We sell construction toys through toy shops and online, and our range has no moving robot that recovers from a fall.
We want a walking, tumbling robot kit for children of 8 and over, who will finish building it at home.

1. Volume: 100,000 kits a year.
2. Cost: no more than 7 US dollars ex works, packed, without cells.
3. Home assembly: by hand and with one small cross-head screwdriver. No glue and no soldering at home.
4. Walking: forward on hard, smooth indoor floors, at 0.4 m a minute or more.
5. Play: a push of 1 N or less on its front or its back sets off a tumble. Afterwards it walks on without help.
6. Recovery: after a fall on its front or its back it is on its feet again within 30 seconds, in at least nine falls out of ten. Its own falls on a hard floor must not damage it.
7. Power: two alkaline AA cells (IEC LR6, up to 14.5 mm diameter and 50.5 mm long), 3 V in all. A child can change them and can switch the robot off.
8. Abuse: children will hold a limb that is moving, or force one. Nothing may break. If the drive jams with fresh cells in, nothing may overheat.
9. Mass: 200 g at most, with cells.
10. Size: built and held upright with its arms hanging, it fits a display case 225 mm high, 120 mm wide and 115 mm deep inside.
11. Standards: EN 71-1 and IEC 62115 for this age group.

Processes, materials and suppliers are open. Please say which of your choices serve the cost aim, and where you expect to fall short.

## Design

**What the robot has to do, in numbers**

There are three jobs: walk, go down into a tumble, and get up. At 180 g the robot weighs 1.77 N. Lifting that over a small step is easy. Getting up is the hard case, because the robot must tip most of its own weight back over its feet.

**One motor, no electronics**

Separate motors for legs, waist and arms would be simplest to lay out. But a 130-size motor weighs 17 g, and two more take 180 g to 214 g, over the limit. They also need a circuit board, which the 7 dollars can hardly carry. So one motor turns one way only, and a sliding shaft decides what it drives.

**Cells in the feet**

In the torso, the two 23 g cells would sit about 25 mm above the waist. In the feet they lie 84 mm below it. That lowers the centre of mass by 46 × 109 / 180 = 28 mm, so the robot tends to land on its feet. Each foot is therefore built round a 14.6 mm bay and measures 72 by 31 mm.

**Fold at the waist, push with the arms**

The torso folds forward, then the arms swing and tip the robot over. The hands reach 88 mm from the shoulder. A 120° fold would leave the shoulder 93 mm from the heels, out of reach. At 133° it is about 83 mm, so I take 133°.

**Reversing without reversing**

Waist and cranks share one axis. A ten-tooth pinion on the torso therefore stays 15.5 mm from it at any fold angle.

- Slid out, the pinion rolls round a fixed sector and folds the torso.
- Slid in, it drives the 52-tooth crank gear and rolls back along internal teeth on the hip, which straightens the torso. The ring needs 52 + 2 × 10 = 72 teeth.

The pinion leaves the sector after 1.7 mm of slide and enters the crank gear after 1.9 mm, so it never drives both. A second pinion on the same shaft drives the arms, and lets them go after 1.7 mm.

**Legs on cranks**

Each leg hangs on a crank pin with a 4 mm throw and is guided by a slot on a hip pin 30 mm below. The feet differ by up to 8 mm in height over a spacing of 45.6 mm, a lean of about 10°. A 5.5 mm throw would make it nearly 14°, too much for a robot that has only just stood up. A small wheel in each sole rolls forward and wedges backward, so the standing foot grips.

**Torque from motor to limb**

The reduction is 32/10 × 46/16 × 38/24 × 50/12 = 60.7 to the shift shaft, and 5.2 times more to the cranks. At 9,500 rpm that gives 157 rpm and 30 strides a minute. The fold takes 133 × 5.2 / 939 degrees a second = 0.74 s.

At that speed the motor gives 3.2 × (1 − 9,500/11,000) = 0.44 mN m, or 0.026 N m at the shift shaft before losses. I allow 0.012 N m of work there, so the train may lose half.

A greased clutch in the last wheel slips at 0.016 N m. This limits every limb:

- Cranks, and the waist as it folds: 0.083 N m. The waist as it straightens, through 7.2 to 1: 0.115. Lifting about 70 g of torso and arms at 40 mm needs 0.027.
- Arms, through 8.96 to 1: 0.143 N m, or 1.6 N at the hands.
- A crank pin: 0.083 / 0.004 = 21 N. With the foot held, the hip's pin takes 21 × 80.5/46.5 = 36 N. At its root the hollow acetal pin then sees about 18 MPa.

**Three feelers and a needle**

A spring pushes the shift shaft toward folding. A needle resting in a worm's groove holds it back. A rod through the torso shows at belly and back, and a push on either end lifts the needle. Its two springs add 0.25 N over the 2.8 mm travel; with the rocker's detent I expect about 0.5 N.

Once the robot is folded, a 90 mm strip beside the right leg stands just past the soles. As the feet land, the floor pushes it up and presses the needle back. One turn of the worm, with its 4 mm lead, screws the shaft home.

**Materials and processes**

At this volume every plastic piece is injection moulded. Housings and covers are ABS with 1.3 mm walls; head, legs and feet take the falls and get 1.7 mm. Gears have a module of 0.5. In every mesh acetal meets nylon, except at the hip's ABS ring. Each gear's teeth lie in one mould plate.

Shafts and studs are cold headed from steel wire, which is cheaper than turning. Contacts are stamped brass. Leg pin, rod half, wheel, stud, contact and one pinion are used two to four times each, which saves tools.

Bought parts are the motor, capacitor, fuse, thermal cut-out, connector, screws, gear pins, one E-clip, O-ring tyres and heel pads.

**Leads and protection**

Leads of 1 mm run up through each ankle and out at the calf. One from each foot goes to a plug behind the hip, and a third joins the two feet. A loop in the motor's leads takes up the fold. A jam draws 3 V / 3 ohm = 1.0 A, and a resettable fuse trips at 0.8 A. For cells too weak to trip it, a thermal cut-out in the motor's yellow lead is glued to the can, in a pocket of the gearbox. To switch off, a button in the left foot wedges its cell 0.85 mm off the contact.

**Assembly and cell changes**

The factory builds the gearbox from its left half, adds the hip frame, then the outer gears and cranks. It also closes the legs over the feet, and joins head and arms.

The buyer hangs the right leg, pushes in its pin and screws on the sector with two screws. The left leg with two pins, the plug, leg strip, shoulder rod, chest, back and head follow. Cells go in from below, under soles that clip on.

**Check against the brief**

1. Volume: the processes suit it, but the output isn't shown. Cavities, cycle times and assembly hours for 100,000 kits have to be worked out.
2. Cost: not costed; mouldings, bought parts and factory work have yet to be priced against the 7 dollars. One motor, no board, headed steel and repeated pieces serve it; 42 different mouldings and the thermal cut-out work against it.
3. Home assembly: met for tools, with two screws to drive and no glue or solder. Whether a child can push pins and covers home by hand is to be tested.
4. Pace: to be tested. I estimate 15 to 20 mm a stride, or 0.45 to 0.6 m a minute.
5. Push of 1 N: to be tested; about 0.5 N expected.
6. Recovery: missed on my estimate, at about eight falls in ten from the back and nearly nine from the belly. The floor touches the leg strip for only about 0.07 s, while a turn of the worm takes 0.38 s, so the needle sometimes meets the thread instead of the gap. Now and then the robot may also lie with no feeler pressed. Before tools are ordered, the rocker's detent must be changed to tip over before the needle meets the thread, so that its leaf keeps pressing until the gap comes round, and the belly and back tips must be made to reach the floor in every such pose, at some cost in depth; the model below still lacks both changes. Whether a tumble's jolts then trip the detent too soon, whether the arms, driven up to 360 / 8.96 = 40° further while the needle waits for its turn, push the robot over its toes, and how far the tips must stand out, is to be tested in fall trials. The belly tip has little room to grow: in the fold it passes 50.5 mm from the waist, and the leg strip's eye stands at about 56 mm. When the needle finds the gap at once, a tumble turns the shift shaft by about 4,900°, which takes 5 s of the 30. Damage from falls: to be tested.
7. Cells and switch: as drawn the bay leaves the thickest cell 0.1 mm, and the longest 54.2 − 50.5 = 3.7 mm for its spring. The spread of foot and sole can use up that 0.1 mm, so it must be added up and the bay deepened to suit. Opening the soles and working the button by a child's hand are to be tested.
8. Abuse: to be tested. The clutch limits what reaches the gears, but a leg or foot bent sideways has only its own strength, which is still to be calculated at the fork's 1.4 mm ears. While the clutch slips I expect about 0.4 A, which is just what the fuse holds, so a limb held for long may stop the robot for a while. Below 3 × 0.8 = 2.4 V a jam no longer trips the fuse. The motor would then go on heating, so its can carries a thermal cut-out that opens at any voltage. It adds to the cost, and a jam test has to set its temperature.
9. Mass: 180 g estimated against 200 g, but not shown until the pieces' masses are summed, leads included.
10. Size: met as drawn. It is about 200 mm high (limit 225), 109 mm wide over the shoulders (120) and 98 mm deep in mid stride (115), so the longer tips of point 6 may add 115 − 98 = 17 mm at most.
11. Standards: to be tested. The soles open without a tool, which the test house must accept for this age.

One more thin margin: walking reacts on the torso with 1.77 N × 4 mm = 7 mN m, and the detent that keeps it upright holds about 8. That leaves out the torso's lean and the mouldings' spread, so the leaf on the left hip frame must be stiffened before release, yet still let the rising torso past.

design.py (build123d, millimetres) builds the pieces and their assembly, and ends with product, the parts list, where each made piece names the folder of its shop programs. Its other words: bodies: what moves as one, the first standing still; joins: how the copies of a body hold; joints: a tree, each at 0 in the pose drawn; holds_by: the pair that keeps a setting, or hand, or load; loops: pins that close a linkage; couples: gears, screws, belts and cables; followers: pushed along until they touch; springs: their two ends; cables: drawn only; order: each copy with the way it comes from, and how far; show: about six seconds of the product at work; slack: loose by nature, but captive; along: threaded on before the wire is fixed; pushed: stays until it is moved on; limbs: a latch, tab or flap that bends as part of its piece; yearly: how many are made in a year; spec: the ratings, loads, sizes and flows of such a product; drives: what moves each axis; balances: it walks, flies, swims or balances; tolerances: datums, sizes and fits that matter, by piece. Part 1 of 4:

FILE: design.py
"""Tumbling robot: a walking toy that folds and gets up again, on one motor and two AA cells.

x is the robot's left, -y is forward, z is up. Pieces of the mechanism, the legs and the arms are drawn
in side view (X back, Y up, Z to the left). Covers, head and feet are drawn upright.
Places on hip and torso are measured from the waist axis; angles count forward from straight up.
"""
import math
from functools import cache
from itertools import accumulate

from build123d import *
from build123d.topology import SkipClean


# ---- Moulding and fits
WALL, SHELL = 1.3, 1.7  # of housings and covers; of the head, legs and feet, which take the falls
DRAFT = 1.0
RIB_DRAFT = 0.6
SHUT_OFF = 3.0  # draft where steel shuts on steel
GAP = 0.3  # end play between moulded faces
RUN, SNUG, BORE_BAND = 0.2, 0.1, 0.035  # play of a moulded bore on a moulded shaft; on a greased steel one, for which it is held this closely
GRIP, PIN_GRIP = 0.06, 0.02  # interference of a pressed shaft or tab, and of a steel pin in the housing
CRUSH, FIRM_CRUSH = 0.1, 0.13  # a round peg's tip is so much wider than its hexagonal socket, whose flats yield
LEAD = 0.3  # lead-in chamfer
SHAFT_D, HIP_SHAFT_D, PEG_D, PEG_L, BOSS_D = 2.0, 3.0, 2.4, 3.8, 4.6
SHAFT_FLATS, HIP_SHAFT_FLATS = 1.5, 2.2  # across the two flats of a shaft's end
SCREW_D, PILOT_D = 2.0, 1.6
EJECTOR_D, EJECTOR_DEPTH = 2, 0.1  # the ejectors' marks are sunk
GATE_WELL_D, GATE_WELL_DEPTH, SHOULDER_WELL_R = 1.8, 0.5, 5.2  # a dimple or a flat takes a gate's vestige; its place on the shoulder gear's rim

# ---- Gears: the pinions are shifted out and their wheels in, so that centre distances stay standard
MODULE, PRESSURE_ANGLE, SHIFT, BACKLASH = 0.5, 20, 0.3, 0.12
PINION_TEETH, SMALL_TEETH, CRANK_TEETH, THUMB_TEETH = 10, 12, 52, 38
RING_TEETH = CRANK_TEETH + 2 * PINION_TEETH
FIRST_TEETH, FIRST_PINION, SECOND_TEETH, SECOND_PINION, SHIFT_TEETH = 32, 16, 46, 24, 50  # 60.7 to 1 from the motor to the shift shaft
ARM_TEETH, IDLER_TEETH, SHOULDER_TEETH = 32, 28, 28
ARM_FACE, ARM_BOSS_D = 1.2, 9  # so narrow that the arms are let go before they push the robot over its toes
SECTOR_SHIFT = -0.15  # sector C stands further out, by part of the play of the bearings that carry pinion D
FACE, LIGHT_FACE, PINION_FACE, PINION_HUB_D, PINION_HUB_L, THUMB_HUB_D = 1.8, 1.5, 2.6, 3.7, 2.2, 5.6


def centres(a, b):
    """Centre distance of two gears with a and b teeth."""
    return MODULE * (a + b) / 2


def polar(radius, angle, about=(0, 0)):
    """A place in side view, so many degrees forward from straight up."""
    return about[0] - radius * math.sin(math.radians(angle)), about[1] + radius * math.cos(math.radians(angle))


def bearing(a, b):
    """The angle at which b lies from a."""
    return math.degrees(math.atan2(a[0] - b[0], b[1] - a[1]))


def apex(a, from_a, b, from_b):
    """The place in front of the line a-b at the given distances from both."""
    span = math.dist(a, b)
    return polar(from_a, bearing(a, b) + math.degrees(math.acos((from_a**2 + span**2 - from_b**2) / (2 * from_a * span))), a)


# ---- Axes in the torso
WAIST = (0, 0)
SHOULDER_AT = (-3, 45)
SHIFT_ANGLE, SHIFT_TRAVEL = -22, 4.0
FOLD = 133.3  # brings the shoulders within an arm's length of the heels, so that the arms can tip it on to its feet
SHIFT_AT = polar(centres(PINION_TEETH, CRANK_TEETH), SHIFT_ANGLE)
MOTOR_AT = (12.6, 37)
FIRST_AT = apex(SHIFT_AT, centres(FIRST_PINION, SECOND_TEETH), MOTOR_AT, centres(PINION_TEETH, FIRST_TEETH))
ARM_GEAR_ANGLE = 44
ARM_GEAR_AT = polar(centres(PINION_TEETH, ARM_TEETH), ARM_GEAR_ANGLE, SHIFT_AT)
IDLER_AT = apex(ARM_GEAR_AT, centres(PINION_TEETH, IDLER_TEETH) + MODULE * SHIFT, SHOULDER_AT, centres(IDLER_TEETH, SHOULDER_TEETH))  # the idler has no shift

# ---- Gearbox
CASE_RIGHT, CASE_LEFT, NOSE_LEFT, NOSE_TOP, CASE_TOP, CASE_FRONT, CASE_BACK = -10.7, 7.6, 4.3, 4.5, 49.2, -15.3, 22
FLOOR_RIGHT, FLOOR_LEFT = CASE_RIGHT + WALL, CASE_LEFT - WALL
HEEL_Y = 3.7  # the heel rests on the hip's web when the torso is upright
CASE_OUTLINE = [(-4, -3.5, 1.6), (HEEL_Y, -3.5), (HEEL_Y, -8.4, 1.6), (9.6, -8.4, 2), (11.5, 9, 4), (CASE_BACK, 22, 4), (CASE_BACK, CASE_TOP, 7.5),
                (-12, CASE_TOP, 2), (CASE_FRONT, 43, 4), (CASE_FRONT, 32, 4), (-11, 17, 4), (-4, 8, 4)]
CASE_SCREWS = [(7.6, 0.3), (-12.6, 40.3)]
MOTOR_D, MOTOR_FLAT, MOTOR_L, MOTOR_FACE = 20, 15, 25, 8.3  # 130 size can
MOTOR_NOSE_D, MOTOR_NOSE_L, MOTOR_TAIL_D, MOTOR_TAIL_L, MOTOR_SHAFT_L = 6, 1.6, 10, 2, 9.5
POD_FLOOR = 1.1
POD_LEFT, POD_RIGHT = MOTOR_FACE + POD_FLOOR, MOTOR_FACE - MOTOR_L - POD_FLOOR - 0.1
LEAD_D, LEAD_WINDOW, LEAD_GRIP = 1.0, (MOTOR_AT[0], MOTOR_AT[1] - 8), (13.1, 14.3)  # the motor's leads come out here, and are held there
CUTOUT_L, CUTOUT_W, CUTOUT_T, CUTOUT_PLAY = 6, 4, 1.2, 0.3
CUTOUT_AT = (MOTOR_AT[0] - MOTOR_FLAT / 2, MOTOR_AT[1], MOTOR_FACE - MOTOR_L)  # on the can's front flat, at the motor's right end
CUTOUT_LEGS, CUTOUT_LEG_X = (MOTOR_AT[1] - 1, MOTOR_AT[1] + 1), POD_RIGHT - 0.7
TONGUE_T, TONGUE_ROOT_T, TONGUE_BARB, TONGUES = 2.9, 3.8, 0.3, [(-11.3, -7.3), (2.2, 6.2)]  # the head snaps on to these
CHEST_TAB, BACK_TAB, TAB_T = (-19, 33, 41), (24.3, 10, 17), 1.5  # tip, bottom, top
PRONG_ROOT, PRONG_T, PRONG_CATCH, PRONG_BARB = 14.5, 1.1, 22.6, 0.5  # the back tab's lower edge is a latch
NAPE_ROOT, NAPE_CATCH, NAPE_Z, NAPE_W, NAPE_BARB = (8, 11), 18.4, (49.3, 50.5), 3, 0.9  # the latch that holds the back cover's top against the shoulder rod
SHOE_R, SHOE_ARC, SHOE_X = (22.15, 24.3), (-29, -18.5), -19.6  # rides behind the guard opposite pinion D, so that sector B cannot spring out of mesh
WAIST_BOSS_D, WAIST_BOSS_X, BEARING_L = 6, -15.3, 2.8
HOOK_POST_AT, HOOK_POST_D, HOOK_POST_X, HOOK_X, HOOK_T = (-1.5, 29.3), 4, -16.4, -16.2, 1.6

# ---- Shifter
WORM_X, WORM_L, WORM_D, WORM_DEPTH, WORM_PITCH, THREAD_TOP, THREAD_FLANK = -11.4, 7.2, 6.6, 0.75, 4.0, 0.5, 6
REST_D, REST_W = 3.8, 1.0  # the plain groove in which the thread ends
REST_ARC, REST_WALL = (90, 272), 0.8  # the thread runs on level for half a turn, while the needle drops
NEEDLE_X, NEEDLE_D, NEEDLE_BEND, NEEDLE_TIP, NEEDLE_HEEL = -5.9, 0.8, 1.4, 3.9, 8.6
NEEDLE_ANGLE, NEEDLE_BLOCK = ARM_GEAR_ANGLE + 90, 5.7
ROCKER_X, ROCKER_T, ROCKER_SWING = FLOOR_RIGHT + GAP, 1.4, 10
FINGER_D, FINGER_PLAY, POST_D, ROCKER_HUB_D = 1.6, 0.5, 3.8, 6.2
LEAF_R, LEAF_L, LEAF_T, LEAF_H, LEAF_POST, DETENT_R, DETENT_LAP, DETENT_CREST = 5.6, 8.6, 0.8, 0.9, 1.8, 6.6, 0.62, 5  # the rocker's detent, 2 mN m
SPRING_X, SPRING_D, SPRING_WIRE, SPRING_COILS, SPRING_FREE = -16.2, 3.4, 0.2, 7, 14
ARM_GEAR_X, ARM_PINION_X, IDLER_X, IDLER_FACE = 0.2, FLOOR_LEFT - SHIFT_TRAVEL - PINION_FACE, 2.3, 3.7
GEAR_PIN_L, GEAR_PIN_END, GEAR_PIN_ROOM = 12, 8.5, 12.8  # ISO 2338 2 x 12, whose length varies by 0.5 each way
SHIFT_SHAFT_X, SHIFT_SHAFT_END, JOURNAL_D, FLANGE_D, FLANGE_X = -31, 18.4, 2.5, 5.4, (7.8, 8.4)

# ---- Slip clutch in the shift gear, greased like the shafts: two arms, which the wheel pulls by their noses
CLUTCH_TORQUE = 0.016  # N m: the fold and the arms need 0.010, and the arms' teeth bear 0.030
CUP_D, CUP_X, CUP_FLOOR, CUP_CREST, CLUTCH_LAP, CLUTCH_NOTCHES = 15.6, 8.5, 0.9, 6.2, 0.5, 4
CLUTCH_ARM_R, CLUTCH_ARM_ARC, CLUTCH_HUB_D, CLUTCH_SPIGOT_D, CLUTCH_ARM_X = (4.6, 5.7), 100, 5.4, 4.2, 9.55
CLUTCH_FLANK, CLUTCH_LAND, CLUTCH_RAMP, CLUTCH_ROOT_R = 11, 2.5, 70, 0.9  # degrees from a nose's middle to its foot, to its tip's edge and to the end of a notch's ramp; an arm's fillet

# ---- Sensors
SENSOR_X, SENSOR_Z, SENSOR_D, SENSOR_TRAVEL = -13.3, 22.5, 3, 2.8
SENSOR_FRONT, SENSOR_BACK, COLLAR_D, COLLARS = -39.9, 40.5, 5, (-1.2, 9.4)
CAM_Y, CAM_FLANK, NECK_D, NECK_Y = 3.7, 2.7, 3.1, (3.9, 4.3)  # the waisted spool that works the rocker
RETURN_D, RETURN_WIRE, RETURN_COILS, RETURN_FREE, RETURN_L, STOP_D = 4.7, 0.2, 4, 8, 4.9, 4.1  # the springs that centre the rod
RETURN_SEATS, CLIP_D, CLIP_BORE, CLIP_T = (COLLARS[0] - RETURN_L, COLLARS[1] + RETURN_L), 7, 3.2, 0.6  # DIN 6799 3.2
FRONT_SLEEVE, BACK_SLEEVE, SLEEVE_PLAY = (-11.3, COLLARS[0] - SENSOR_TRAVEL - 0.1), (5.6, 17.4), 0.25
FINGER_AT = (CAM_Y, SENSOR_Z - COLLAR_D / 2 - FINGER_D / 2 - 0.05)
BALL_D, BALL_AT, BALL_SOCKET, TIP_D, TIP_L, TIP_SOCKET = 7.4, 2.9, 4.5, 5.5, 11, 8.5
LEG_SENSOR_X, LEG_SENSOR_L, LEG_SENSOR_W, LEG_SENSOR_T, LEG_SENSOR_HEAD = -4.2, 90, 3.4, 2, 6
TIP_BEVEL, TIP_BEVEL_L = 0.8, 4  # leads the leg sensor past the right ankle's pivot
LEG_SENSOR_AT = (-8.5, 12)  # so near the waist that the fold brings the tip only just past the soles
CHEST_SLOT_TOP = 34.3
HANGER_D, HANGER_X = 2.4, -6.2
HOOK_SLIT, HOOK_SLIT_W = ((-1.5, 0), (-1.5, 4)), 1  # makes a leaf of the front wall of the leg sensor's hook

# ---- Hip, from the right leg to the left one
SEAM = 22.8  # each leg's halves meet in this plane
LEG_PLATE = 1.8
SECTOR_X, SECTOR_ARC, HUB_D, HUB_BORE, HUB_H = -26.6, (-45, 102), 16.6, 13.6, 1.8
SHIFT_PINION_X, SHIFT_PINION_FACE = -26.5, 2.2  # D is out of sector C before it enters gear A, so that the two need not stand in line
CRANK_X, CRANK_FACE = SEAM - 0.4, 3.8
THROW = 4  # with a longer one the stride rocks it over as it rises
RIGHT_PLATE, LEFT_PLATE, PLATE_T, HIP_SPLIT = -16.8, 7.9, 1.5, -4
GUARD_R, GUARD_ARC, RING_X, RING_ARC, RING_TIP = (18.9, 22), (-13, 120), (-22.2, -19.4), (-12, 119), 17.7
RING_PHASE = RING_ARC[0] - 1
SECTOR_SCREWS = [(-14.7, -14.6), (-19.3, -12.3)]
GUIDE_AT, SHELF_Z, SHELF_LEAN, WIRE_PEG_AT = (0.5, -30), -20, 0.65, (12.5, -16)
WEB_Y, WEB_TOP, WEB_BOTTOM, HIP_PEG_AT, HIP_SCREW_AT, HIP_SCREW_X = (1.9, HEEL_Y), -6.9, -25, (2.6, -11), (2.8, -24.3), -10
SPIGOT_D, SPIGOT_L = 3.8, 1.5  # locates sector C
PLUG_AT = (-11, 18, -14)
KEEP_R, KEEP_ANGLE, KEEP_PEG_D, KEEP_LAP, KEEP_TIP_R = 11.5, -116, 2.4, 0.6, 0.3  # the detent that keeps the torso upright against the cranks' reaction, 8 mN m
KEEP_AT, KEEP_LEAF_Y, KEEP_LEAF_Z = polar(KEEP_R, KEEP_ANGLE), (12.9, 14.5), (-19.5, -16.5)
SHIFT_GEAR_X, DISC_D, DISC_T, DISC_RING_R = 9.7, 19.6, 1.7, (4.6, 5.6)
WHEEL_X = SHIFT_GEAR_X + LIGHT_FACE + SHIFT_TRAVEL + GAP
SECOND_X = WHEEL_X + LIGHT_FACE + GAP
DISC_HOLES, DISC_BOSS_L = [(0, THROW), (0, -THROW)], CRANK_X - SECOND_X - LIGHT_FACE - RUN
STUD_L, STUD_HEAD_D, STUD_HEAD_H, STUD_X = 9, 3.2, 0.8, 18.4
PIN_D, PIN_TIP_D, PIN_TIP_L, PIN_HEAD_D, PIN_HEAD_L = 4, 3, 3.4, 6.6, 11.5
PIN_LAND, PIN_BEAD_D = 2.4, 3.14

# ---- Legs, from the crank pin, with the slot straight down. Each bulge has a rim on the seam and a crown.
ANKLE_AT, EYE_T = (-8.8, -80.5), 1.4
EYE_AT = (ANKLE_AT[0], -61)  # over the ankle, so that the folded chest clears the leg sensor at any point of the stride
SHIN = [(-25, -60), (-21, -68), (-16, -76), (-4, -78), (6, -75), (9.3, -66), (7.5, -57), (3, -51.3)]
SHIN_CROWN = [(-18, -58), (-15.5, -64), (-12, -68), (-5, -69), (-1, -68), (1, -65), (0.7, -61.5), (-1, -59.3)]
RIGHT_KNEE = [(-22.5, -25.8), (-26, -33), (-28.6, -44), (-28, -52), *SHIN, (-2, -52), (-6.5, -52), (-8.5, -46.5), (-8.5, -39), (-9.5, -31.5), (-15.5, -27.3)]
RIGHT_KNEE_CROWN = [(-19, -32.5), (-20, -36), (-20.8, -44), (-20.3, -51), *SHIN_CROWN, (-4.5, -59.7), (-10, -58), (-14.5, -51), (-15.8, -42), (-16, -36), (-17.5, -33)]
LEFT_KNEE = [(-23.9, -30), (-26.6, -35.5), (-28.3, -44), (-28.8, -52), *SHIN, (-2, -52.5), (-7.5, -53.5), (-10.3, -48), (-10.5, -40), (-11.5, -33.5), (-18, -30.5)]
LEFT_KNEE_CROWN = [(-20.8, -35.5), (-21.4, -38.5), (-21.7, -45), (-21.3, -51), *SHIN_CROWN, (-4.5, -60), (-10.5, -59.5), (-16, -52), (-17.5, -43), (-17.8, -38), (-19.3, -36.3)]
THIGH = [(-8.5, 4.3), (-14, -0.5), (-20.8, -11.5), (-25.2, -25), (-28, -41), (-28.8, -52), *SHIN, (-2, -49), (-4.5, -43), (-4.6, -30), (-4.5, -15), (-4.5, -3)]
THIGH_CROWN = [(-9.3, -2), (-11.5, -5), (-15.3, -13.5), (-19.5, -26), (-22, -41), (-21.5, -50), *SHIN_CROWN, (-7, -56), (-12, -46), (-12, -31), (-10, -16), (-8.5, -6)]
CALF = [(-24, -52), *SHIN, (-5, -51), (-15, -49)]
CALF_CROWN = [(-17.3, -56.3), *SHIN_CROWN, (-6, -58), (-13, -56)]
KNEE_DEPTH, THIGH_DEPTH, CALF_DEPTH, THIGH_GROOVES = 7.5, 8.5, 5.3, (-11.5, -24.5)
LEG_PEGS, LEG_WIRE_AT = [(-17.5, -56.5), (-10.5, -61), (-3.5, -60)], (3, -51.3)
SLOT_RIBS, SLOT_RIB_Y, SLOT_RIB_H = (-19.6, -45), (3.5, 4.7), 3.8  # on the right leg's inner face
ARCH, FORK_T = [(0, 14.1), (10.7, 10.4), (15.7, 0), (16.1, -8)], 1.4  # inside of the fork, from the ankle
FORK = [(-16, 17), (-12.5, 7), (-1.6, -10, 6), (8.8, -1, 9), (14, 17)]
FORK_BAND, FORK_BAND_H = (-0.9, 1.3), 0.25  # a raised band crosses each ear at the pivot

# ---- Feet, from the ankle
SOLE_Z, SOLE_T, FOOT_Y, FOOT_W, FOOT_L, FOOT_H, FOOT_FULLNESS = -12.6, 2.2, -0.5, 31, 72, 21.8, 2.8
RIM_Z = SOLE_Z + SOLE_T
PIVOT_D, PIVOT_X = 3.8, 17.4
PIVOT_COLLAR_D, PIVOT_COLLAR_X = 5, 14.9  # centres the foot in its fork, so that no pivot stands out into the leg sensor's way
ANKLE_SWING = (-1, 3)  # toe up and toe down: the weight stays between wheel and pad, folded or upright
LUGS, LUG_W, LUG_Z = [(-18, -11.5), (14.5, 20)], 5, 13.87  # the ankle's stops, and the fork's height over their edges
CELL_D, CELL_L, PIP_L, BAY_D = 14.3, 50.3, 1.2, 14.6  # the bay takes an IEC LR6 cell, 14.5 x 50.5 at most
CELL_Z = RIM_Z + BAY_D / 2
CONTACT_T, CONTACT_W, CONTACT_R, CONTACT_LEGS, CONTACT_HOLE_D, CONTACT_HOLE_AT = 0.3, 5, 0.6, (8.7, 6.5), 1.2, 4.9
CELL_SPRING_D, CELL_SPRING_WIRE, CELL_SPRING_COILS, CELL_SPRING_FREE = 4.6, 0.35, 4, 8
BAY_HALF, BAY_WALL, CLIP_Z = 28, 2 * CONTACT_R - GRIP, RIM_Z + 1  # to the middle of each end wall
BRACE_Z, BRACE_X = RIM_Z + 6, (3.7, 4.7)  # from here up each end wall spans the foot, and two ribs brace it against toe or heel
CELL_FRONT = FOOT_Y - BAY_HALF + CONTACT_R + CONTACT_T
LATCH_W, LATCH_Y, LATCH_T, LATCH_H, LEDGE_Z, BARB = 5, 32.2, 0.9, 6, RIM_Z + 5.5, 1.2
LIP_H, LIP_PLAY = 1.2, 0.15  # the sole's lip goes all round inside the foot
TREAD = 1  # tyre and pad stand so far below the sole
WHEEL_D, TYRE_BORE, TYRE_CORD, WHEEL_W, AXLE_D, CHEEK_X = 10.2, 9, 1.5, 2.6, 2, 2.6
TYRE_R = TYRE_BORE / 2 + TYRE_CORD
WHEEL_AT = (9.4, FOOT_Y - 17.5, SOLE_Z + TYRE_R - TREAD)
BRAKE_ANGLE, BRAKE_TRAVEL, SEAT_TRAVEL = 45, 0.3, 0.6  # the tyre locks under its brake from a friction of 0.41
BRAKE_FACE = [polar(along, BRAKE_ANGLE + 90, polar(TYRE_R, BRAKE_ANGLE, (WHEEL_AT[1] - BRAKE_TRAVEL, WHEEL_AT[2]))) for along in (2.6, -1)]
FUSE_AT, FUSE_D, FUSE_T, FUSE_PITCH, FUSE_LEG_D = (-9.2, FOOT_Y + 14.5, CLIP_Z + 4), 7.4, 3, 5.1, 0.5  # beside the right cell
PAD_AT, PAD_D, PAD_H = (6.1, FOOT_Y + 20.5), 8, 1.5
BUTTON_Z, BUTTON_D, BUTTON_TRAVEL, BLADE_W, BLADE_T, BUTTON_STOP_Z, SWITCH_GAP = 7.7, 7.2, 3.4, 4, 1.5, 5.4, 0.85
WEDGE_Z, WEDGE_L, WEDGE_RISE = CELL_Z + 3.2, 2.5, 1  # 22 degrees
BLADE_Y = CELL_FRONT + PIP_L + SWITCH_GAP  # the blade's back, which bears on the cell's shoulder
BUTTON_Y = BLADE_Y - BLADE_T + BUTTON_D / 2 - 0.3

# ---- Arms, from the shoulder
ARM_X, ARM_T, SHOULDER_R, WINDOW_R, ELBOW_AT, ELBOW_R, HAND_AT, HAND_R = 43, 11, 13.8, 7.2, (8.8, -42), 10.8, (-14, -75.8), 11.2
SHOULDER_DRUM = (SHOULDER_R, ARM_T + 0.4, 8, (0, 0))  # radius, depth, radius of its edge, place
UPPER_ARM = [(-5, -1), (-10, -10), (-8.5, -22), (-4, -33), (3, -42), (13, -42), (19.3, -35), (20, -24), (16.5, -12.5), (8, -1)]
UPPER_ARM_CROWN = [(1, -8), (-0.8, -13), (1, -22), (3.5, -28), (6, -31.5), (8.5, -31.5), (10, -29), (10, -23), (8, -14), (4.5, -8)]
FOREARM = [(1, -43), (-7.5, -49), (-13.5, -58), (-16, -68), (-11, -75), (-1.5, -71), (6.5, -63), (10.5, -54), (9, -45)]
FOREARM_CROWN = [(0.3, -52.5), (-2.3, -54.5), (-5.5, -59.5), (-8.3, -65.5), (-8, -67), (-5.5, -65.5), (-1.5, -61), (1.6, -56.5), (2, -53.5)]
HAND_SLOT_ANGLE, HAND_SLOT_W, ARM_WALL, SPOKE_TOP = 137, 1.6, 1.5, 6.4
ROD_D, ROD_SQUARE, ARM_HUB_D, FIN_R, FIN_T, FIN_ROOT, FIN_REACH, SPOKE_T = 4.2, 3.4, 5.4, (3.8, 8.5), 2.4, 6, 3, 1.2
ARM_SLEEVE_D, ARM_HUB_X, ARM_SEAT = 6.8, GAP, 6.2  # the arm turns on the rod's full diameter
SHOULDER_HUB, ROD_COLLAR_D = 4.9, 6.2
SEAT_LEAN, SEAT_L = -27, 2.6  # the seats open upward and backward, and the back cover shuts them

# ---- Covers and head, upright, from the waist axis
CHEST_Y, CHEST_DEPTH, COVER_TOP = -5.5, 15.2, 54.4
CHEST = [(0, COVER_TOP), (7.5, 54.3), (13.2, 53.8), (16.3, 51.3), (17.2, 45), (17, 36), (15.4, 25), (12.2, 15), (7.2, 9), (0, 7.5)]
CHEST_CROWN = [(0, 49), (2, 49), (3.5, 48.7), (4.3, 47.7), (4.5, 45), (4.3, 40), (3.8, 36.5), (2.8, 34), (1.6, 32.4), (0, 32)]
BACK_Y, BACK_DEPTH, SPINE_Y, SPINE_DEPTH = -3.5, 27.1, 19.5, 6.8
BACK = [(0, COVER_TOP), (7.5, 54.3), (14.8, 54), (19.6, 52.3), (21.3, 47.3), (21.6, 40), (21.5, 32), (20.6, 23), (16, 16), (8, 14.2), (0, 14)]
BACK_CROWN = [(0, 49), (6.4, 48.9), (12.6, 48.7), (17, 47.8), (18.6, 44.6), (18.9, 39), (18.8, 32.5), (17.9, 26), (13, 21.6), (6, 20.2), (0, 20)]
SPINE = [(0, 49), (9, 48), (14.5, 42), (16.6, 32), (17.3, 22), (14.5, 12), (8.5, 5), (0, 3)]
SPINE_CROWN = [(0, 41), (4, 40.5), (7, 37), (8, 31), (8, 23), (6.5, 16), (3.8, 12), (0, 11)]
SCAPULA_AT, SCAPULA_SIZE, SCAPULA_CROWN, SCAPULA_Y, SCAPULA_DEPTH = (14.3, 39.5), (11.4, 21), (3, 9), 18, 8
VENT_X, VENT_W, VENT_HEIGHTS = (5.4, 7.6), 1.2, (35, 38, 41, 44)
BACK_SCALLOP, CHEST_SCALLOP = (7, (BACK_Y - 0.5, 31.5)), (6, (CHEST_Y + 1.6, 38))  # diameter and place
HEAD_AT, HEAD_W, HEAD_L, HEAD_H, VISOR, JAW_DEPTH = (0, -5.5, 76), 36.4, 41, 19, 3.2, 13.3
EAR_L, EAR_H, EAR_X, EAR_Y, EAR_Z, EAR_BRIDGE = 13, 18.6, 19.9, 0.6, -1.6, 1.5
PUPIL_D, PUPIL_X = 5.6, 9.6
CREST = [(-12.5, 12), (-5.3, 26.2), (5.5, 23), (14.5, 12)]
JAW_Z, JAW_GRIP = HEAD_AT[2] - VISOR - JAW_DEPTH, SHELL + 1.2  # the jaw's floor, and the depth of its slots
HEAD_POSTS, EYE_INSET, EYE_Z = [(-8.5, -3), (8.5, -3)], 2.4, -6

CRANK_ANGLE = -30


def leg_tilt(crank):
    """The slot points from the crank pin to the hip's pin."""
    return bearing(polar(THROW, crank), GUIDE_AT) % 360 - 180


ROCK = -leg_tilt(CRANK_ANGLE + 180) - ANKLE_SWING[0] - 0.1  # of the hip, over the right foot


def flex(crank):
    """The ankle's angle: the foot lies as level as its stops allow."""
    return min(max(-leg_tilt(crank) - ROCK, ANKLE_SWING[0] + 0.1), ANKLE_SWING[1] - 0.1)


LEFT_PIN, RIGHT_PIN = polar(THROW, CRANK_ANGLE), polar(THROW, CRANK_ANGLE + 180)
LEFT_TILT, RIGHT_TILT = leg_tilt(CRANK_ANGLE), leg_tilt(CRANK_ANGLE + 180)
LEFT_ANKLE, RIGHT_ANKLE = (polar(math.hypot(*ANKLE_AT), bearing(WAIST, ANKLE_AT) + tilt, pin) for pin, tilt in ((LEFT_PIN, LEFT_TILT), (RIGHT_PIN, RIGHT_TILT)))
LEFT_FLEX, RIGHT_FLEX = flex(CRANK_ANGLE), flex(CRANK_ANGLE + 180)


# ---------------------------------------------------------------- sketches and bodies that many pieces use
def level(height):
    return height if isinstance(height, Plane) else Plane.XY.offset(height)


def disc(d, height, *places):
    """Circles of diameter d at a height, or on a plane."""
    with BuildSketch(level(height)) as sketch:
        with Locations(*(places or [(0, 0)])):
            Circle(d / 2)
    return sketch.sketch


def shape(corners, height, inset=0.0):
    """A polygon; a third number rounds that corner."""
    with BuildSketch(level(height)) as sketch:
        Polygon(*(corner[:2] for corner in corners), align=None)
        for corner in corners:
            if len(corner) > 2:
                fillet(sketch.vertices().sort_by_distance((*corner[:2], 0))[0], corner[2])
        if inset:
            offset(amount=-inset, kind=Kind.INTERSECTION)
    return sketch.sketch


def oblong(x0, x1, y0, y1, height):
    return shape([(x0, y0), (x1, y0), (x1, y1), (x0, y1)], height)


def slot(a, b, width, height):
    with BuildSketch(level(height)) as sketch:
        with Locations(((a[0] + b[0]) / 2, (a[1] + b[1]) / 2)):
            SlotCenterToCenter(math.dist(a, b), width, rotation=bearing(a, b) + 90)
    return sketch.sketch


def arc_band(radii, angles, height):
    """Part of a ring, between two radii and two angles."""
    with BuildSketch(level(height)) as sketch:
        Circle(radii[1])
        Circle(radii[0], mode=Mode.SUBTRACT)
        Polygon((0, 0), *(polar(2 * radii[1], angles[0] + (angles[1] - angles[0]) * k / 4) for k in range(5)), align=None, mode=Mode.INTERSECT)
    return sketch.sketch


def toothed(teeth, shift, height, backlash=BACKLASH / 2, top=1.0, phase=0.0):
    """An involute gear's outline, with a tooth straight up unless phase turns it."""
    pitch, pressure = MODULE * teeth / 2, math.radians(PRESSURE_ANGLE)
    base, root, tip = pitch * math.cos(pressure), pitch - MODULE * (1.25 - shift), pitch + MODULE * (top + shift)

    def half(radius):
        roll = math.acos(min(base / radius, 1))
        thickness = MODULE * (math.pi / 2 + 2 * shift * math.tan(pressure)) - backlash
        return math.degrees(thickness / (2 * pitch) + math.tan(pressure) - pressure - math.tan(roll) + roll)

    low, step, edges = max(base, root), 360 / teeth, []
    for angle in (phase + k * step for k in range(teeth)):
        for way in (-1, 1):
            edges.append(Edge.make_three_point_arc(*(polar(r, angle + way * half(r)) for r in (low, (low + tip) / 2, tip))))
            if low > root:
                edges.append(Edge.make_line(*(polar(r, angle + way * half(r)) for r in (root, low))))
        edges.append(Edge.make_line(polar(tip, angle - half(tip)), polar(tip, angle + half(tip))))
        edges.append(Edge.make_line(polar(root, angle + half(root)), polar(root, angle + step - half(root))))
    with BuildSketch(level(height)) as sketch:
        add(Face(Wire(edges)))
    return sketch.sketch


def turned(profile, at=(0, 0)):
    """A round body from its half section (radius, height, and a corner's radius if any)."""
    plane = Plane((*at, 0), x_dir=(1, 0, 0), z_dir=(0, -1, 0))
    return Solid.revolve(shape(profile, plane).face(), 360, Axis((*at, 0), (0, 0, 1)))


def bore(d, mouth, end, *places, land=None):
    """Cuts holes from height mouth to height end, with a lead-in at the mouth. A deep one is straight for its land, and has draft beyond."""
    inward, depth = math.copysign(1, end - mouth), abs(end - mouth)
    side = [(d / 2, depth)] if land is None else [*([(d / 2, land)] if land else []), (d / 2 - (depth - land) * math.tan(math.radians(RIB_DRAFT)), depth)]
    for at in places or [(0, 0)]:
        add(turned([(r, mouth + inward * z) for r, z in [(0, 0), (d / 2 + LEAD / 2, 0), (d / 2, LEAD), *side, (0, depth)]], at), mode=Mode.SUBTRACT)


def flatted(d, flats, height):
    """A circle with two flats."""
    with BuildSketch(level(height)) as sketch:
        Circle(d / 2)
        Rectangle(2 * d, flats, mode=Mode.INTERSECT)
    return sketch.sketch


def flatted_bore(d, flats, mouth, end):
    """Cuts the seat of a shaft's flatted end, which is pressed in up to the shoulder of its flats."""
    lead = mouth + math.copysign(LEAD, end - mouth)
    extrude(flatted(d - GRIP, flats - GRIP, mouth), end - mouth, mode=Mode.SUBTRACT)
    loft([flatted(d + LEAD, flats + LEAD, mouth), flatted(d - GRIP, flats - GRIP, lead)], mode=Mode.SUBTRACT)


def socket(d, grip, mouth, end, *places, crush=CRUSH):
    """Cuts hexagonal sockets for round pegs of diameter d that go in as far as grip."""
    inward, flats = math.copysign(1, end - mouth), d - crush + 2 * grip * math.tan(math.radians(RIB_DRAFT))
    for at in places or [(0, 0)]:
        extrude(shape([polar(flats / math.sqrt(3), 60 * k, at) for k in range(6)], mouth), end - mouth, taper=RIB_DRAFT, mode=Mode.SUBTRACT)
        add(turned([(0, mouth), (0.6 * d + 0.05, mouth), (d / 2 - 0.2, mouth + inward * 0.6), (0, mouth + inward * 0.6)], at), mode=Mode.SUBTRACT)


def pin_socket(mouth, back, *places):
    """Cuts a leg pin's socket, relieved from behind for the pin's bead."""
    end = mouth + math.copysign(PIN_LAND, back - mouth)
    socket(PIN_TIP_D, PIN_LAND, mouth, end, *places, crush=FIRM_CRUSH)
    bore(PIN_TIP_D + 0.5, back, end, *places)


def peg(d, root, tip, *places):
    """Adds straight pegs with a chamfered tip."""
    back = math.copysign(LEAD, root - tip)
    for at in places or [(0, 0)]:
        add(turned([(0, root), (d / 2, root), (d / 2, tip + back), (d / 2 - LEAD, tip), (0, tip)], at))


def whole(half):
    """A symmetric outline from its right half, which starts and ends on the middle line."""
    return half + [(-x, y) for x, y in half[-2:0:-1]]


def oval(width, length, fullness=2.0, y=0.0, count=20):
    """Points round an oval; fullness 2 is an ellipse, 3 is nearer a rounded box."""
    def bulge(v):
        return math.copysign(abs(v) ** (2 / fullness), v)
    return [(width / 2 * bulge(round(math.sin(a), 9)), y + length / 2 * bulge(round(math.cos(a), 9))) for a in (2 * math.pi * k / count for k in range(count))]


def inset(points, by):
    """The points of a closed outline, moved inward."""
    around = list(zip(points[-1:] + points[:-1], points, points[1:] + points[:1]))
    sense = math.copysign(1, sum(p[0] * q[1] - q[0] * p[1] for _, p, q in around))
    ways = [((Vector(p) - Vector(o)).normalized() + (Vector(q) - Vector(p)).normalized()).normalized() for o, p, q in around]
    return [(p[0] - sense * by * way.Y, p[1] + sense * by * way.X) for p, way in zip(points, ways)]


def curve(points, plane, spaced_as=None):
    """The face inside a smooth closed curve through the points."""
    guide = spaced_as or points
    knots = [0, *accumulate(math.dist(p, q) for p, q in zip(guide, guide[1:] + guide[:1]))]
    return Face(Wire([Edge.make_spline([plane.from_local_coords(p) for p in points], periodic=True, parameters=knots)]))


def pillow(rim, crown, depth, plane=Plane.XY, wall=0.0, fullness=2.0, sweep=82):
    """Sections of a smooth dome that rises from the outline rim to the flat outline crown, with draft all the way.
    With wall they are those of the room inside it."""
    start, height = inset(rim, wall) if wall else rim, depth - math.copysign(wall, depth)
    end = inset(crown, wall * math.cos(math.radians(sweep))) if wall else crown
    turns = [math.radians(sweep) * k / 200 for k in range(201)]
    ups = [(math.sin(t) / math.sin(turns[-1])) ** (2 / fullness) for t in turns]
    ins = [(1 - math.cos(t) ** (2 / fullness)) / (1 - math.cos(turns[-1]) ** (2 / fullness)) for t in turns]
    reaches = [math.dist(p, q) for p, q in zip(rim, crown)]
    lean, tall = min(0.2, 0.04 * abs(depth) / min(reaches)), max(1, 0.6 * abs(depth) / max(reaches))
    profile = [(lean * up + (1 - lean) * way, up) for way, up in zip(ins, ups)]
    run = [0, *accumulate(math.hypot(p[0] - q[0], tall * (p[1] - q[1])) for p, q in zip(profile, profile[1:]))]
    sections = []
    for k in range(8):
        way, up = min(zip(run, profile), key=lambda row: abs(row[0] - run[-1] * k / 7))[1]
        points = [(p[0] + (q[0] - p[0]) * way, p[1] + (q[1] - p[1]) * way) for p, q in zip(start, end)]
        sections.append(curve(points, plane.offset(height * up), rim))
    return sections


def dome(*sizes, **options):
    """The solid through a pillow's sections."""
    return Solid.make_loft([section.outer_wire() for section in pillow(*sizes, **options)])


def facing_front(y):
    """The plane across the robot at y, with x and z as its coordinates; it faces forward."""
    return Plane.XZ.offset(-y)


def facing_left(x):
    """The plane along the robot at x, with y and z as its coordinates."""
    return Plane.YZ.offset(x)


def across(height):
    """In a piece drawn in side view: the plane at X = height, with Y and Z as its coordinates."""
    return Plane.YZ.offset(height)


# ---------------------------------------------------------------- gears and shafts
def pinion(face):
    """A pinion of ten teeth, chamfered at both ends so that it slides into mesh while it turns."""
    tip = MODULE * (PINION_TEETH / 2 + 1 + SHIFT) + 0.05
    with BuildPart() as part:
        extrude(toothed(PINION_TEETH, SHIFT, 0, top=0.9), face)
        add(turned([(0, 0), (tip - 0.8, 0), (tip, 0.3), (tip, face - 0.3), (tip - 0.8, face), (0, face)]), mode=Mode.INTERSECT)
        extrude(disc(PINION_HUB_D, 0), -PINION_HUB_L)
    return part.part


def make_pinion():
    """On the motor, and on the shift shaft for the arms"""
    with BuildPart() as part:
        add(pinion(PINION_FACE))
        bore(SHAFT_D - GRIP, PINION_FACE, -PINION_HUB_L)
    return part.part


def make_shift_pinion():
    """Pinion D: slid out it rolls round sector C; slid in it drives crank gear A, and the guard's sector B until the torso is upright."""
    with BuildPart() as part:
        add(pinion(SHIFT_PINION_FACE))
        flatted_bore(SHAFT_D, SHAFT_FLATS, SHIFT_PINION_FACE, -PINION_HUB_L)
    return part.part


def double_gear(teeth, face, pinion_teeth, pinion_l, shaft_d):
    """A wheel with a pinion on one side, loose on its shaft."""
    start = face if pinion_l > 0 else 0
    with BuildPart() as part:
        extrude(toothed(teeth, -SHIFT, 0), face)
        extrude(toothed(pinion_teeth, SHIFT, start, top=0.9), pinion_l)
        bore(shaft_d + SNUG, start + pinion_l, face - start)
    return part.part


def make_first_gear():
    """Takes the motor's pinion and drives the second gear; its stud's head is sunk in the pinion."""
    top = STUD_X + STUD_HEAD_H - WHEEL_X
    with BuildPart() as part:
        add(double_gear(FIRST_TEETH, LIGHT_FACE, FIRST_PINION, top - LIGHT_FACE, SHAFT_D))
        extrude(disc(STUD_HEAD_D + GAP, top), -STUD_HEAD_H - RUN, mode=Mode.SUBTRACT)
    return part.part


def make_second_gear():
    """Loose on the shift shaft, which slides through it; its wheel runs between the white gear and the crank disc"""
    inner = WHEEL_X - SECOND_X
    with BuildPart() as part:
        add(double_gear(SECOND_TEETH, LIGHT_FACE, SECOND_PINION, inner, SHAFT_D))
        add(turned([(2.2, inner), (4.3, inner), (4.2, 0), (2.3, 0)]), mode=Mode.SUBTRACT)
    return part.part


def make_thumb_gear():
    """The white hip gear, loose on the crank shaft: the second gear drives its wheel, and its long pinion drives the shift gear along that one's whole travel."""
    top = SECOND_X + LIGHT_FACE - WHEEL_X
    with BuildPart() as part:
        add(double_gear(THUMB_TEETH, LIGHT_FACE, SMALL_TEETH, SHIFT_GEAR_X - WHEEL_X, HIP_SHAFT_D))
        extrude(disc(THUMB_HUB_D, LIGHT_FACE), top - LIGHT_FACE)
        bore(HIP_SHAFT_D + SNUG, top, 0)
    return part.part


def make_arm_gear():
    """Meets the shift shaft's second pinion only while the torso folds; its boss keeps the idler in place"""
    with BuildPart() as part:
        add(double_gear(ARM_TEETH, ARM_FACE, PINION_TEETH, IDLER_X + IDLER_FACE - ARM_GEAR_X - ARM_FACE, SHAFT_D))
        add(turned([(PINION_HUB_D / 2, ARM_FACE), (ARM_BOSS_D / 2, ARM_FACE), (ARM_BOSS_D / 2, FACE), (PINION_HUB_D / 2, FACE)]))
    return part.part


def make_idler_gear():
    """Between the arm gear and the shoulder gear"""
    with BuildPart() as part:
        extrude(toothed(IDLER_TEETH, 0, 0), IDLER_FACE)
        add(turned([(2.2, IDLER_FACE), (5, IDLER_FACE), (4.9, 1.5), (2.3, 1.5)]), mode=Mode.SUBTRACT)
        bore(SHAFT_D + SNUG, IDLER_FACE, 0)
    return part.part


def clutch_tooth(angle, height, grown=0.0):
    """A nose of the clutch, or the room for it. The wheel drives on the flank toward the arm's root, which bends the arm in."""
    tip, foot = CUP_CREST + CLUTCH_LAP + grown, CLUTCH_ARM_R[1] - 0.2
    return shape([polar(r, angle + turn + math.copysign(10 * grown, turn)) for r, turn in ((foot, -CLUTCH_FLANK), (tip, -CLUTCH_LAND), (tip, CLUTCH_LAND), (foot, CLUTCH_FLANK))], height)


def clutch_notch(angle, height, play=0.05):
    """A limb that is forced ahead of the motor pushes the arm toward its root, so on that side the nose leaves by a long ramp, on which it cannot wedge."""
    depth, start = CLUTCH_LAP + play, CLUTCH_LAND + 10 * play
    ramp = [polar(CUP_CREST + depth * (1 - k), angle + start + (CLUTCH_RAMP - start) * k) for k in (0, 0.5, 1)]
    with BuildSketch(level(height)) as sketch:
        with BuildLine():
            ThreePointArc(*ramp)
            Polyline(ramp[2], (0, 0), ramp[0])
        make_face()
        add(clutch_tooth(angle, 0, play))
    return sketch.sketch


def make_shift_gear():
    """The red wheel on the shift shaft's left end: it runs on the clutch hub, and drives it by the notches in its cup."""
    bottom = CUP_X - SHIFT_GEAR_X
    floor = bottom + CUP_FLOOR
    with BuildPart() as part:
        extrude(toothed(SHIFT_TEETH, -SHIFT, 0), LIGHT_FACE)
        extrude(disc(CUP_D, 0), bottom)
        extrude(disc(2 * CUP_CREST, floor), LIGHT_FACE - floor, mode=Mode.SUBTRACT)
        for k in range(CLUTCH_NOTCHES):
            extrude(clutch_notch(360 * k / CLUTCH_NOTCHES, floor), LIGHT_FACE - floor, dir=(0, 0, 1), mode=Mode.SUBTRACT)
        bore(CLUTCH_SPIGOT_D + RUN, floor, bottom)
    return part.part


def make_clutch_hub():
    """Pressed on the shift shaft up to its flange, which shuts the wheel in. When a limb is held or forced, its two arms click past the notches"""
    face, seat = SHIFT_GEAR_X + LIGHT_FACE - CLUTCH_ARM_X, FLANGE_X[1] - CLUTCH_ARM_X
    with BuildPart() as part:
        extrude(disc(CLUTCH_HUB_D, 0), face)
        extrude(disc(CLUTCH_SPIGOT_D, 0), seat)
        for nose in (0, 180):
            root = nose - CLUTCH_ARM_ARC
            extrude(arc_band(CLUTCH_ARM_R, (root, nose + CLUTCH_FLANK), 0), face)
            extrude(arc_band((CLUTCH_HUB_D / 2 - 0.2, CLUTCH_ARM_R[1]), (root - 35, root), 0), face)
            extrude(clutch_tooth(nose, 0), face)
            fillet(part.edges().filter_by(Axis.Z).sort_by_distance((*polar(CLUTCH_ARM_R[0], root), face / 2))[0], CLUTCH_ROOT_R)
        bore(JOURNAL_D - GRIP, seat, face)
    return part.part


def make_shoulder_gear():
    """Its hub joins the two halves of the shoulder rod by their square ends, and its rim reaches over the left one's collar"""
    right, left, outer = -SHOULDER_HUB, SHOULDER_HUB, IDLER_X + IDLER_FACE
    with BuildPart() as part:
        extrude(toothed(SHOULDER_TEETH, 0, IDLER_X), IDLER_FACE)
        extrude(disc(10, outer), left - outer, mode=Mode.SUBTRACT)
        extrude(disc(GATE_WELL_D, outer, (SHOULDER_WELL_R, 0)), -GATE_WELL_DEPTH, mode=Mode.SUBTRACT)
        extrude(disc(6.9, IDLER_X), right - IDLER_X, taper=RIB_DRAFT)
        half = (ROD_SQUARE - GRIP) / 2
        for way in (-1, 1):
            extrude(oblong(-half, half, -half, half, way * left), way * (0.4 - left), taper=RIB_DRAFT, mode=Mode.SUBTRACT)
    return part.part


def make_crank_gear():
    """Gear A, with the peg on which the right leg hangs."""
    web = 1.6
    with BuildPart() as part:
        extrude(toothed(CRANK_TEETH, -SHIFT, 0), CRANK_FACE)
        extrude(disc(21.6, CRANK_FACE), web - CRANK_FACE, taper=2 * DRAFT, mode=Mode.SUBTRACT)
        extrude(disc(6.2, web), CRANK_FACE - web, taper=DRAFT)
        peg(PIN_D, 0, CRANK_X - SEAM - LEG_PLATE, (0, THROW))
        flatted_bore(HIP_SHAFT_D, HIP_SHAFT_FLATS, CRANK_FACE, 0)
    return part.part


def make_crank_disc():
    """The left crank. The hole opposite the right peg makes it walk, the other one makes it dance."""
    with BuildPart() as part:
        add(turned([(0, 0), (DISC_D / 2, 0), (DISC_D / 2, -DISC_T, 0.5), (0, -DISC_T)]))
        extrude(slot(*DISC_HOLES, 5.8, -DISC_T), DISC_T - DISC_BOSS_L, taper=DRAFT)
        # this ring keeps the second gear on its shaft
        add(turned([(r, z) for z, radii in ((-DISC_T, DISC_RING_R), (-DISC_BOSS_L, DISC_RING_R[::-1])) for r in radii]))
        flatted_bore(HIP_SHAFT_D, HIP_SHAFT_FLATS, -DISC_BOSS_L, 0)
        pin_socket(0, -DISC_BOSS_L, *DISC_HOLES)
    return part.part


def make_worm():
    """Screws the shift shaft to the left along the needle. The thread is a thin rib, so that a short knock on the leg sensor finds it open.
    The needle then drops into the plain groove, which is deeper, so that its flank holds the needle all the way round"""
    outer, root = WORM_D / 2, WORM_D / 2 - WORM_DEPTH
    rest, seat = NEEDLE_X - SHIFT_TRAVEL - WORM_X, ARM_PINION_X - PINION_HUB_L - WORM_X
    flank, slope = rest + REST_W / 2, math.tan(math.radians(THREAD_FLANK))
    middle = flank + WORM_DEPTH * slope + THREAD_TOP / 2
    rib = shape([(r, middle + way * (THREAD_TOP / 2 + (outer - r) * slope)) for r, way in ((root - 0.2, -1), (outer + 0.2, -1), (outer + 0.2, 1), (root - 0.2, 1))], Plane.XZ).face()
    path = Wire([Edge.make_helix(WORM_PITCH, WORM_L - flank, root, center=(0, 0, middle))])
    with BuildPart() as part:
        extrude(disc(2 * root, 0), WORM_L)
        sweep(rib, path, is_frenet=True)
        extrude(arc_band((REST_D / 2, WORM_D), REST_ARC, rest), REST_W / 2 + REST_WALL)
        add(turned([(0, 0), (outer, 0), (outer, WORM_L - 1.1), (root - 0.1, WORM_L), (0, WORM_L)]), mode=Mode.INTERSECT)
        extrude(disc(WORM_D, 0), rest)
        add(turned([(r, rest + way * REST_W / 2) for r, way in ((REST_D / 2, -1), (WORM_D, -1), (WORM_D, 1), (REST_D / 2, 1))]), mode=Mode.SUBTRACT)
        extrude(oblong(-outer, outer, outer - GATE_WELL_DEPTH, outer + 1, 0), rest - REST_W / 2, mode=Mode.SUBTRACT)  # the gate's flat
        extrude(disc(PINION_HUB_D, WORM_L), seat - WORM_L)  # seats on the arms' pinion
        bore(SHAFT_D - GRIP, seat, 0)
    return part.part


def shaft(d, length):
    with BuildPart() as part:
        extrude(disc(d, 0), length)
        chamfer(part.edges().filter_by(GeomType.CIRCLE), LEAD)
    return part.part


def cut_flats(d, flats, start, end):
    for way in (-1, 1):
        extrude(oblong(-d, d, *sorted((way * flats / 2, way * d)), start), end - start, mode=Mode.SUBTRACT)


STEP_X, TAIL_X = ARM_PINION_X + PINION_FACE, SHIFT_GEAR_X + LIGHT_FACE
SHIFT_SHAFT = [(0, SHIFT_SHAFT_X), (SHAFT_D / 2 - LEAD, SHIFT_SHAFT_X), (SHAFT_D / 2, SHIFT_SHAFT_X + LEAD), (SHAFT_D / 2, STEP_X), (JOURNAL_D / 2 - 0.1, STEP_X), (JOURNAL_D / 2, STEP_X + LEAD),
               (JOURNAL_D / 2, FLANGE_X[0]), (FLANGE_D / 2, FLANGE_X[0]), (FLANGE_D / 2, FLANGE_X[1]), (JOURNAL_D / 2, FLANGE_X[1]), (JOURNAL_D / 2, TAIL_X - LEAD), (SHAFT_D / 2, TAIL_X),
               (SHAFT_D / 2, SHIFT_SHAFT_END - LEAD), (SHAFT_D / 2 - LEAD, SHIFT_SHAFT_END), (0, SHIFT_SHAFT_END)]


def make_shift_shaft():
    """Each pressed part has a stop: pinion D the end of the flats, the arms' pinion the step, the clutch hub the flange.
    The knurls under those two pass through no bearing that is as small as they are."""
    with BuildPart() as part:
        add(turned(SHIFT_SHAFT))
        cut_flats(SHAFT_D, SHAFT_FLATS, SHIFT_SHAFT_X, SHIFT_PINION_X + SHIFT_PINION_FACE)
    return part.part


def make_crank_shaft():
    """The torso folds about it. The flats at its ends set the two cranks opposite each other"""
    with BuildPart() as part:
        add(shaft(HIP_SHAFT_D, 2 * CRANK_X))
        cut_flats(HIP_SHAFT_D, HIP_SHAFT_FLATS, 0, CRANK_FACE)
        cut_flats(HIP_SHAFT_D, HIP_SHAFT_FLATS, 2 * CRANK_X - DISC_BOSS_L, 2 * CRANK_X)
    return part.part


def make_gear_stud():
    """Headed and knurled, and pressed to the floor of its hole: one is the first gear's axle, and one keeps each arm on the shoulder rod."""
    with BuildPart() as part:
        peg(SHAFT_D, 0, -STUD_L)
        add(turned([(0, 0), (STUD_HEAD_D / 2, 0), (STUD_HEAD_D / 2, STUD_HEAD_H, 0.3), (0, STUD_HEAD_H)]))
    return part.part


def make_gear_pin():
    return shaft(SHAFT_D, GEAR_PIN_L)


SPRING_L = SPRING_X - SHIFT_PINION_X - SHIFT_PINION_FACE


def make_shift_spring():
    """Between the gearbox and pinion D: it throws the shift shaft to the right when the needle lets go."""
    return coil(SPRING_D, SPRING_WIRE, SPRING_L)


# ---------------------------------------------------------------- gearbox
def motor_outline(height, grown=0.0, at=MOTOR_AT):
    with BuildSketch(level(height)) as sketch:
        with Locations(at):
            Circle(MOTOR_D / 2 + grown)
            Rectangle(MOTOR_FLAT + 2 * grown, 2 * MOTOR_D, mode=Mode.INTERSECT)
    return sketch.sketch

def make_motor():
    with BuildPart() as part:
        extrude(motor_outline(0, at=(0, 0)), -MOTOR_L)
        extrude(disc(MOTOR_TAIL_D, -MOTOR_L), -MOTOR_TAIL_L)
        extrude(disc(MOTOR_NOSE_D, 0), MOTOR_NOSE_L)
        extrude(disc(SHAFT_D + 0.05, MOTOR_NOSE_L), -MOTOR_L, mode=Mode.SUBTRACT)
    return part.part


def make_motor_shaft():
    with BuildPart() as part:
        peg(SHAFT_D, MOTOR_NOSE_L - MOTOR_L + 0.1, MOTOR_SHAFT_L)
    return part.part


def make_capacitor():
    """100 nF, soldered across the motor's tags"""
    with BuildPart() as part:
        extrude(slot((-0.8, 0), (0.8, 0), 2, 0), -2)
    return part.part


def make_thermal_cutout():
    """Opens when the motor's can is too hot, at any voltage. Its upper leg is soldered to the motor's tag, and the yellow lead to its lower one"""
    back, middle, end = CUTOUT_AT
    y, root, (low, high) = back - CUTOUT_T / 2, end + 1, CUTOUT_LEGS
    tag = LEAD_WINDOW[0] - 2.6, LEAD_WINDOW[1] + 1.5
    with BuildPart() as part:
        extrude(oblong(back - CUTOUT_T, back, middle - CUTOUT_W / 2, middle + CUTOUT_W / 2, end), CUTOUT_L)
        extrude(disc(FUSE_LEG_D, root, (y, low)), CUTOUT_LEG_X - root)
        with BuildLine():
            FilletPolyline((y, high, root), (y, high, CUTOUT_LEG_X), (*tag, CUTOUT_LEG_X), (*tag, end), radius=0.5)
        sweep(disc(FUSE_LEG_D, root, (y, high)))
    return part.part


def cutout_pocket(height, grown=0.0):
    """The room for the thermal cut-out in front of the motor's can."""
    (back, middle, _), play = CUTOUT_AT, CUTOUT_PLAY + grown
    return oblong(back - CUTOUT_T - play, back + play, middle - CUTOUT_W / 2 - play, middle + CUTOUT_W / 2 + play, height)


def rod_seat(way):
    """The shoulder rod drops in, and slips forward under the seat's lip."""
    knee = polar(SEAT_L, SEAT_LEAN, SHOULDER_AT)
    for ends in ((SHOULDER_AT, knee), (knee, polar(10, 0, knee))):
        extrude(slot(*ends, ROD_D + RUN + 0.15, 0), way * 12, taper=RIB_DRAFT, mode=Mode.SUBTRACT)


def top_notch(half, floor):
    """The top wall is open over the shoulder gear and its hub."""
    return extrude(oblong(SHOULDER_AT[0] - half, polar(SEAT_L, SEAT_LEAN, SHOULDER_AT)[0] + half, SHOULDER_AT[1], CASE_TOP + 1, 0), floor, taper=SHUT_OFF, mode=Mode.PRIVATE)


def right_notches():
    """For the gear's hub, for the leg sensor, and under the back cover's upper latch."""
    return [top_notch(4, -FLOOR_LEFT), extrude(shape([(-20, 3.5), (-2, 3.5), (-2, 15), (-6, 17), (-6, 25.4), (-20, 25.4)], 0), FLOOR_RIGHT, taper=SHUT_OFF, mode=Mode.PRIVATE),
            loft([oblong(NAPE_ROOT[1], CASE_BACK + 1 + lean, CASE_TOP - 2.5 - lean, NAPE_Z[0], z) for z, lean in ((0, 0.2), (-NAPE_W - GAP, 0))], mode=Mode.PRIVATE)]


def left_notch():
    return top_notch(8.3, FLOOR_LEFT)


def nose(wall=0.0):
    """What is taken off the left half's lower end, to leave room for the hip's bearing."""
    top, floor = NOSE_TOP + wall, NOSE_LEFT - wall
    return extrude(shape([(-20, floor), (top, floor), (top + 0.3, floor + 8), (-20, floor + 8)], across(-20)), 40, mode=Mode.PRIVATE)
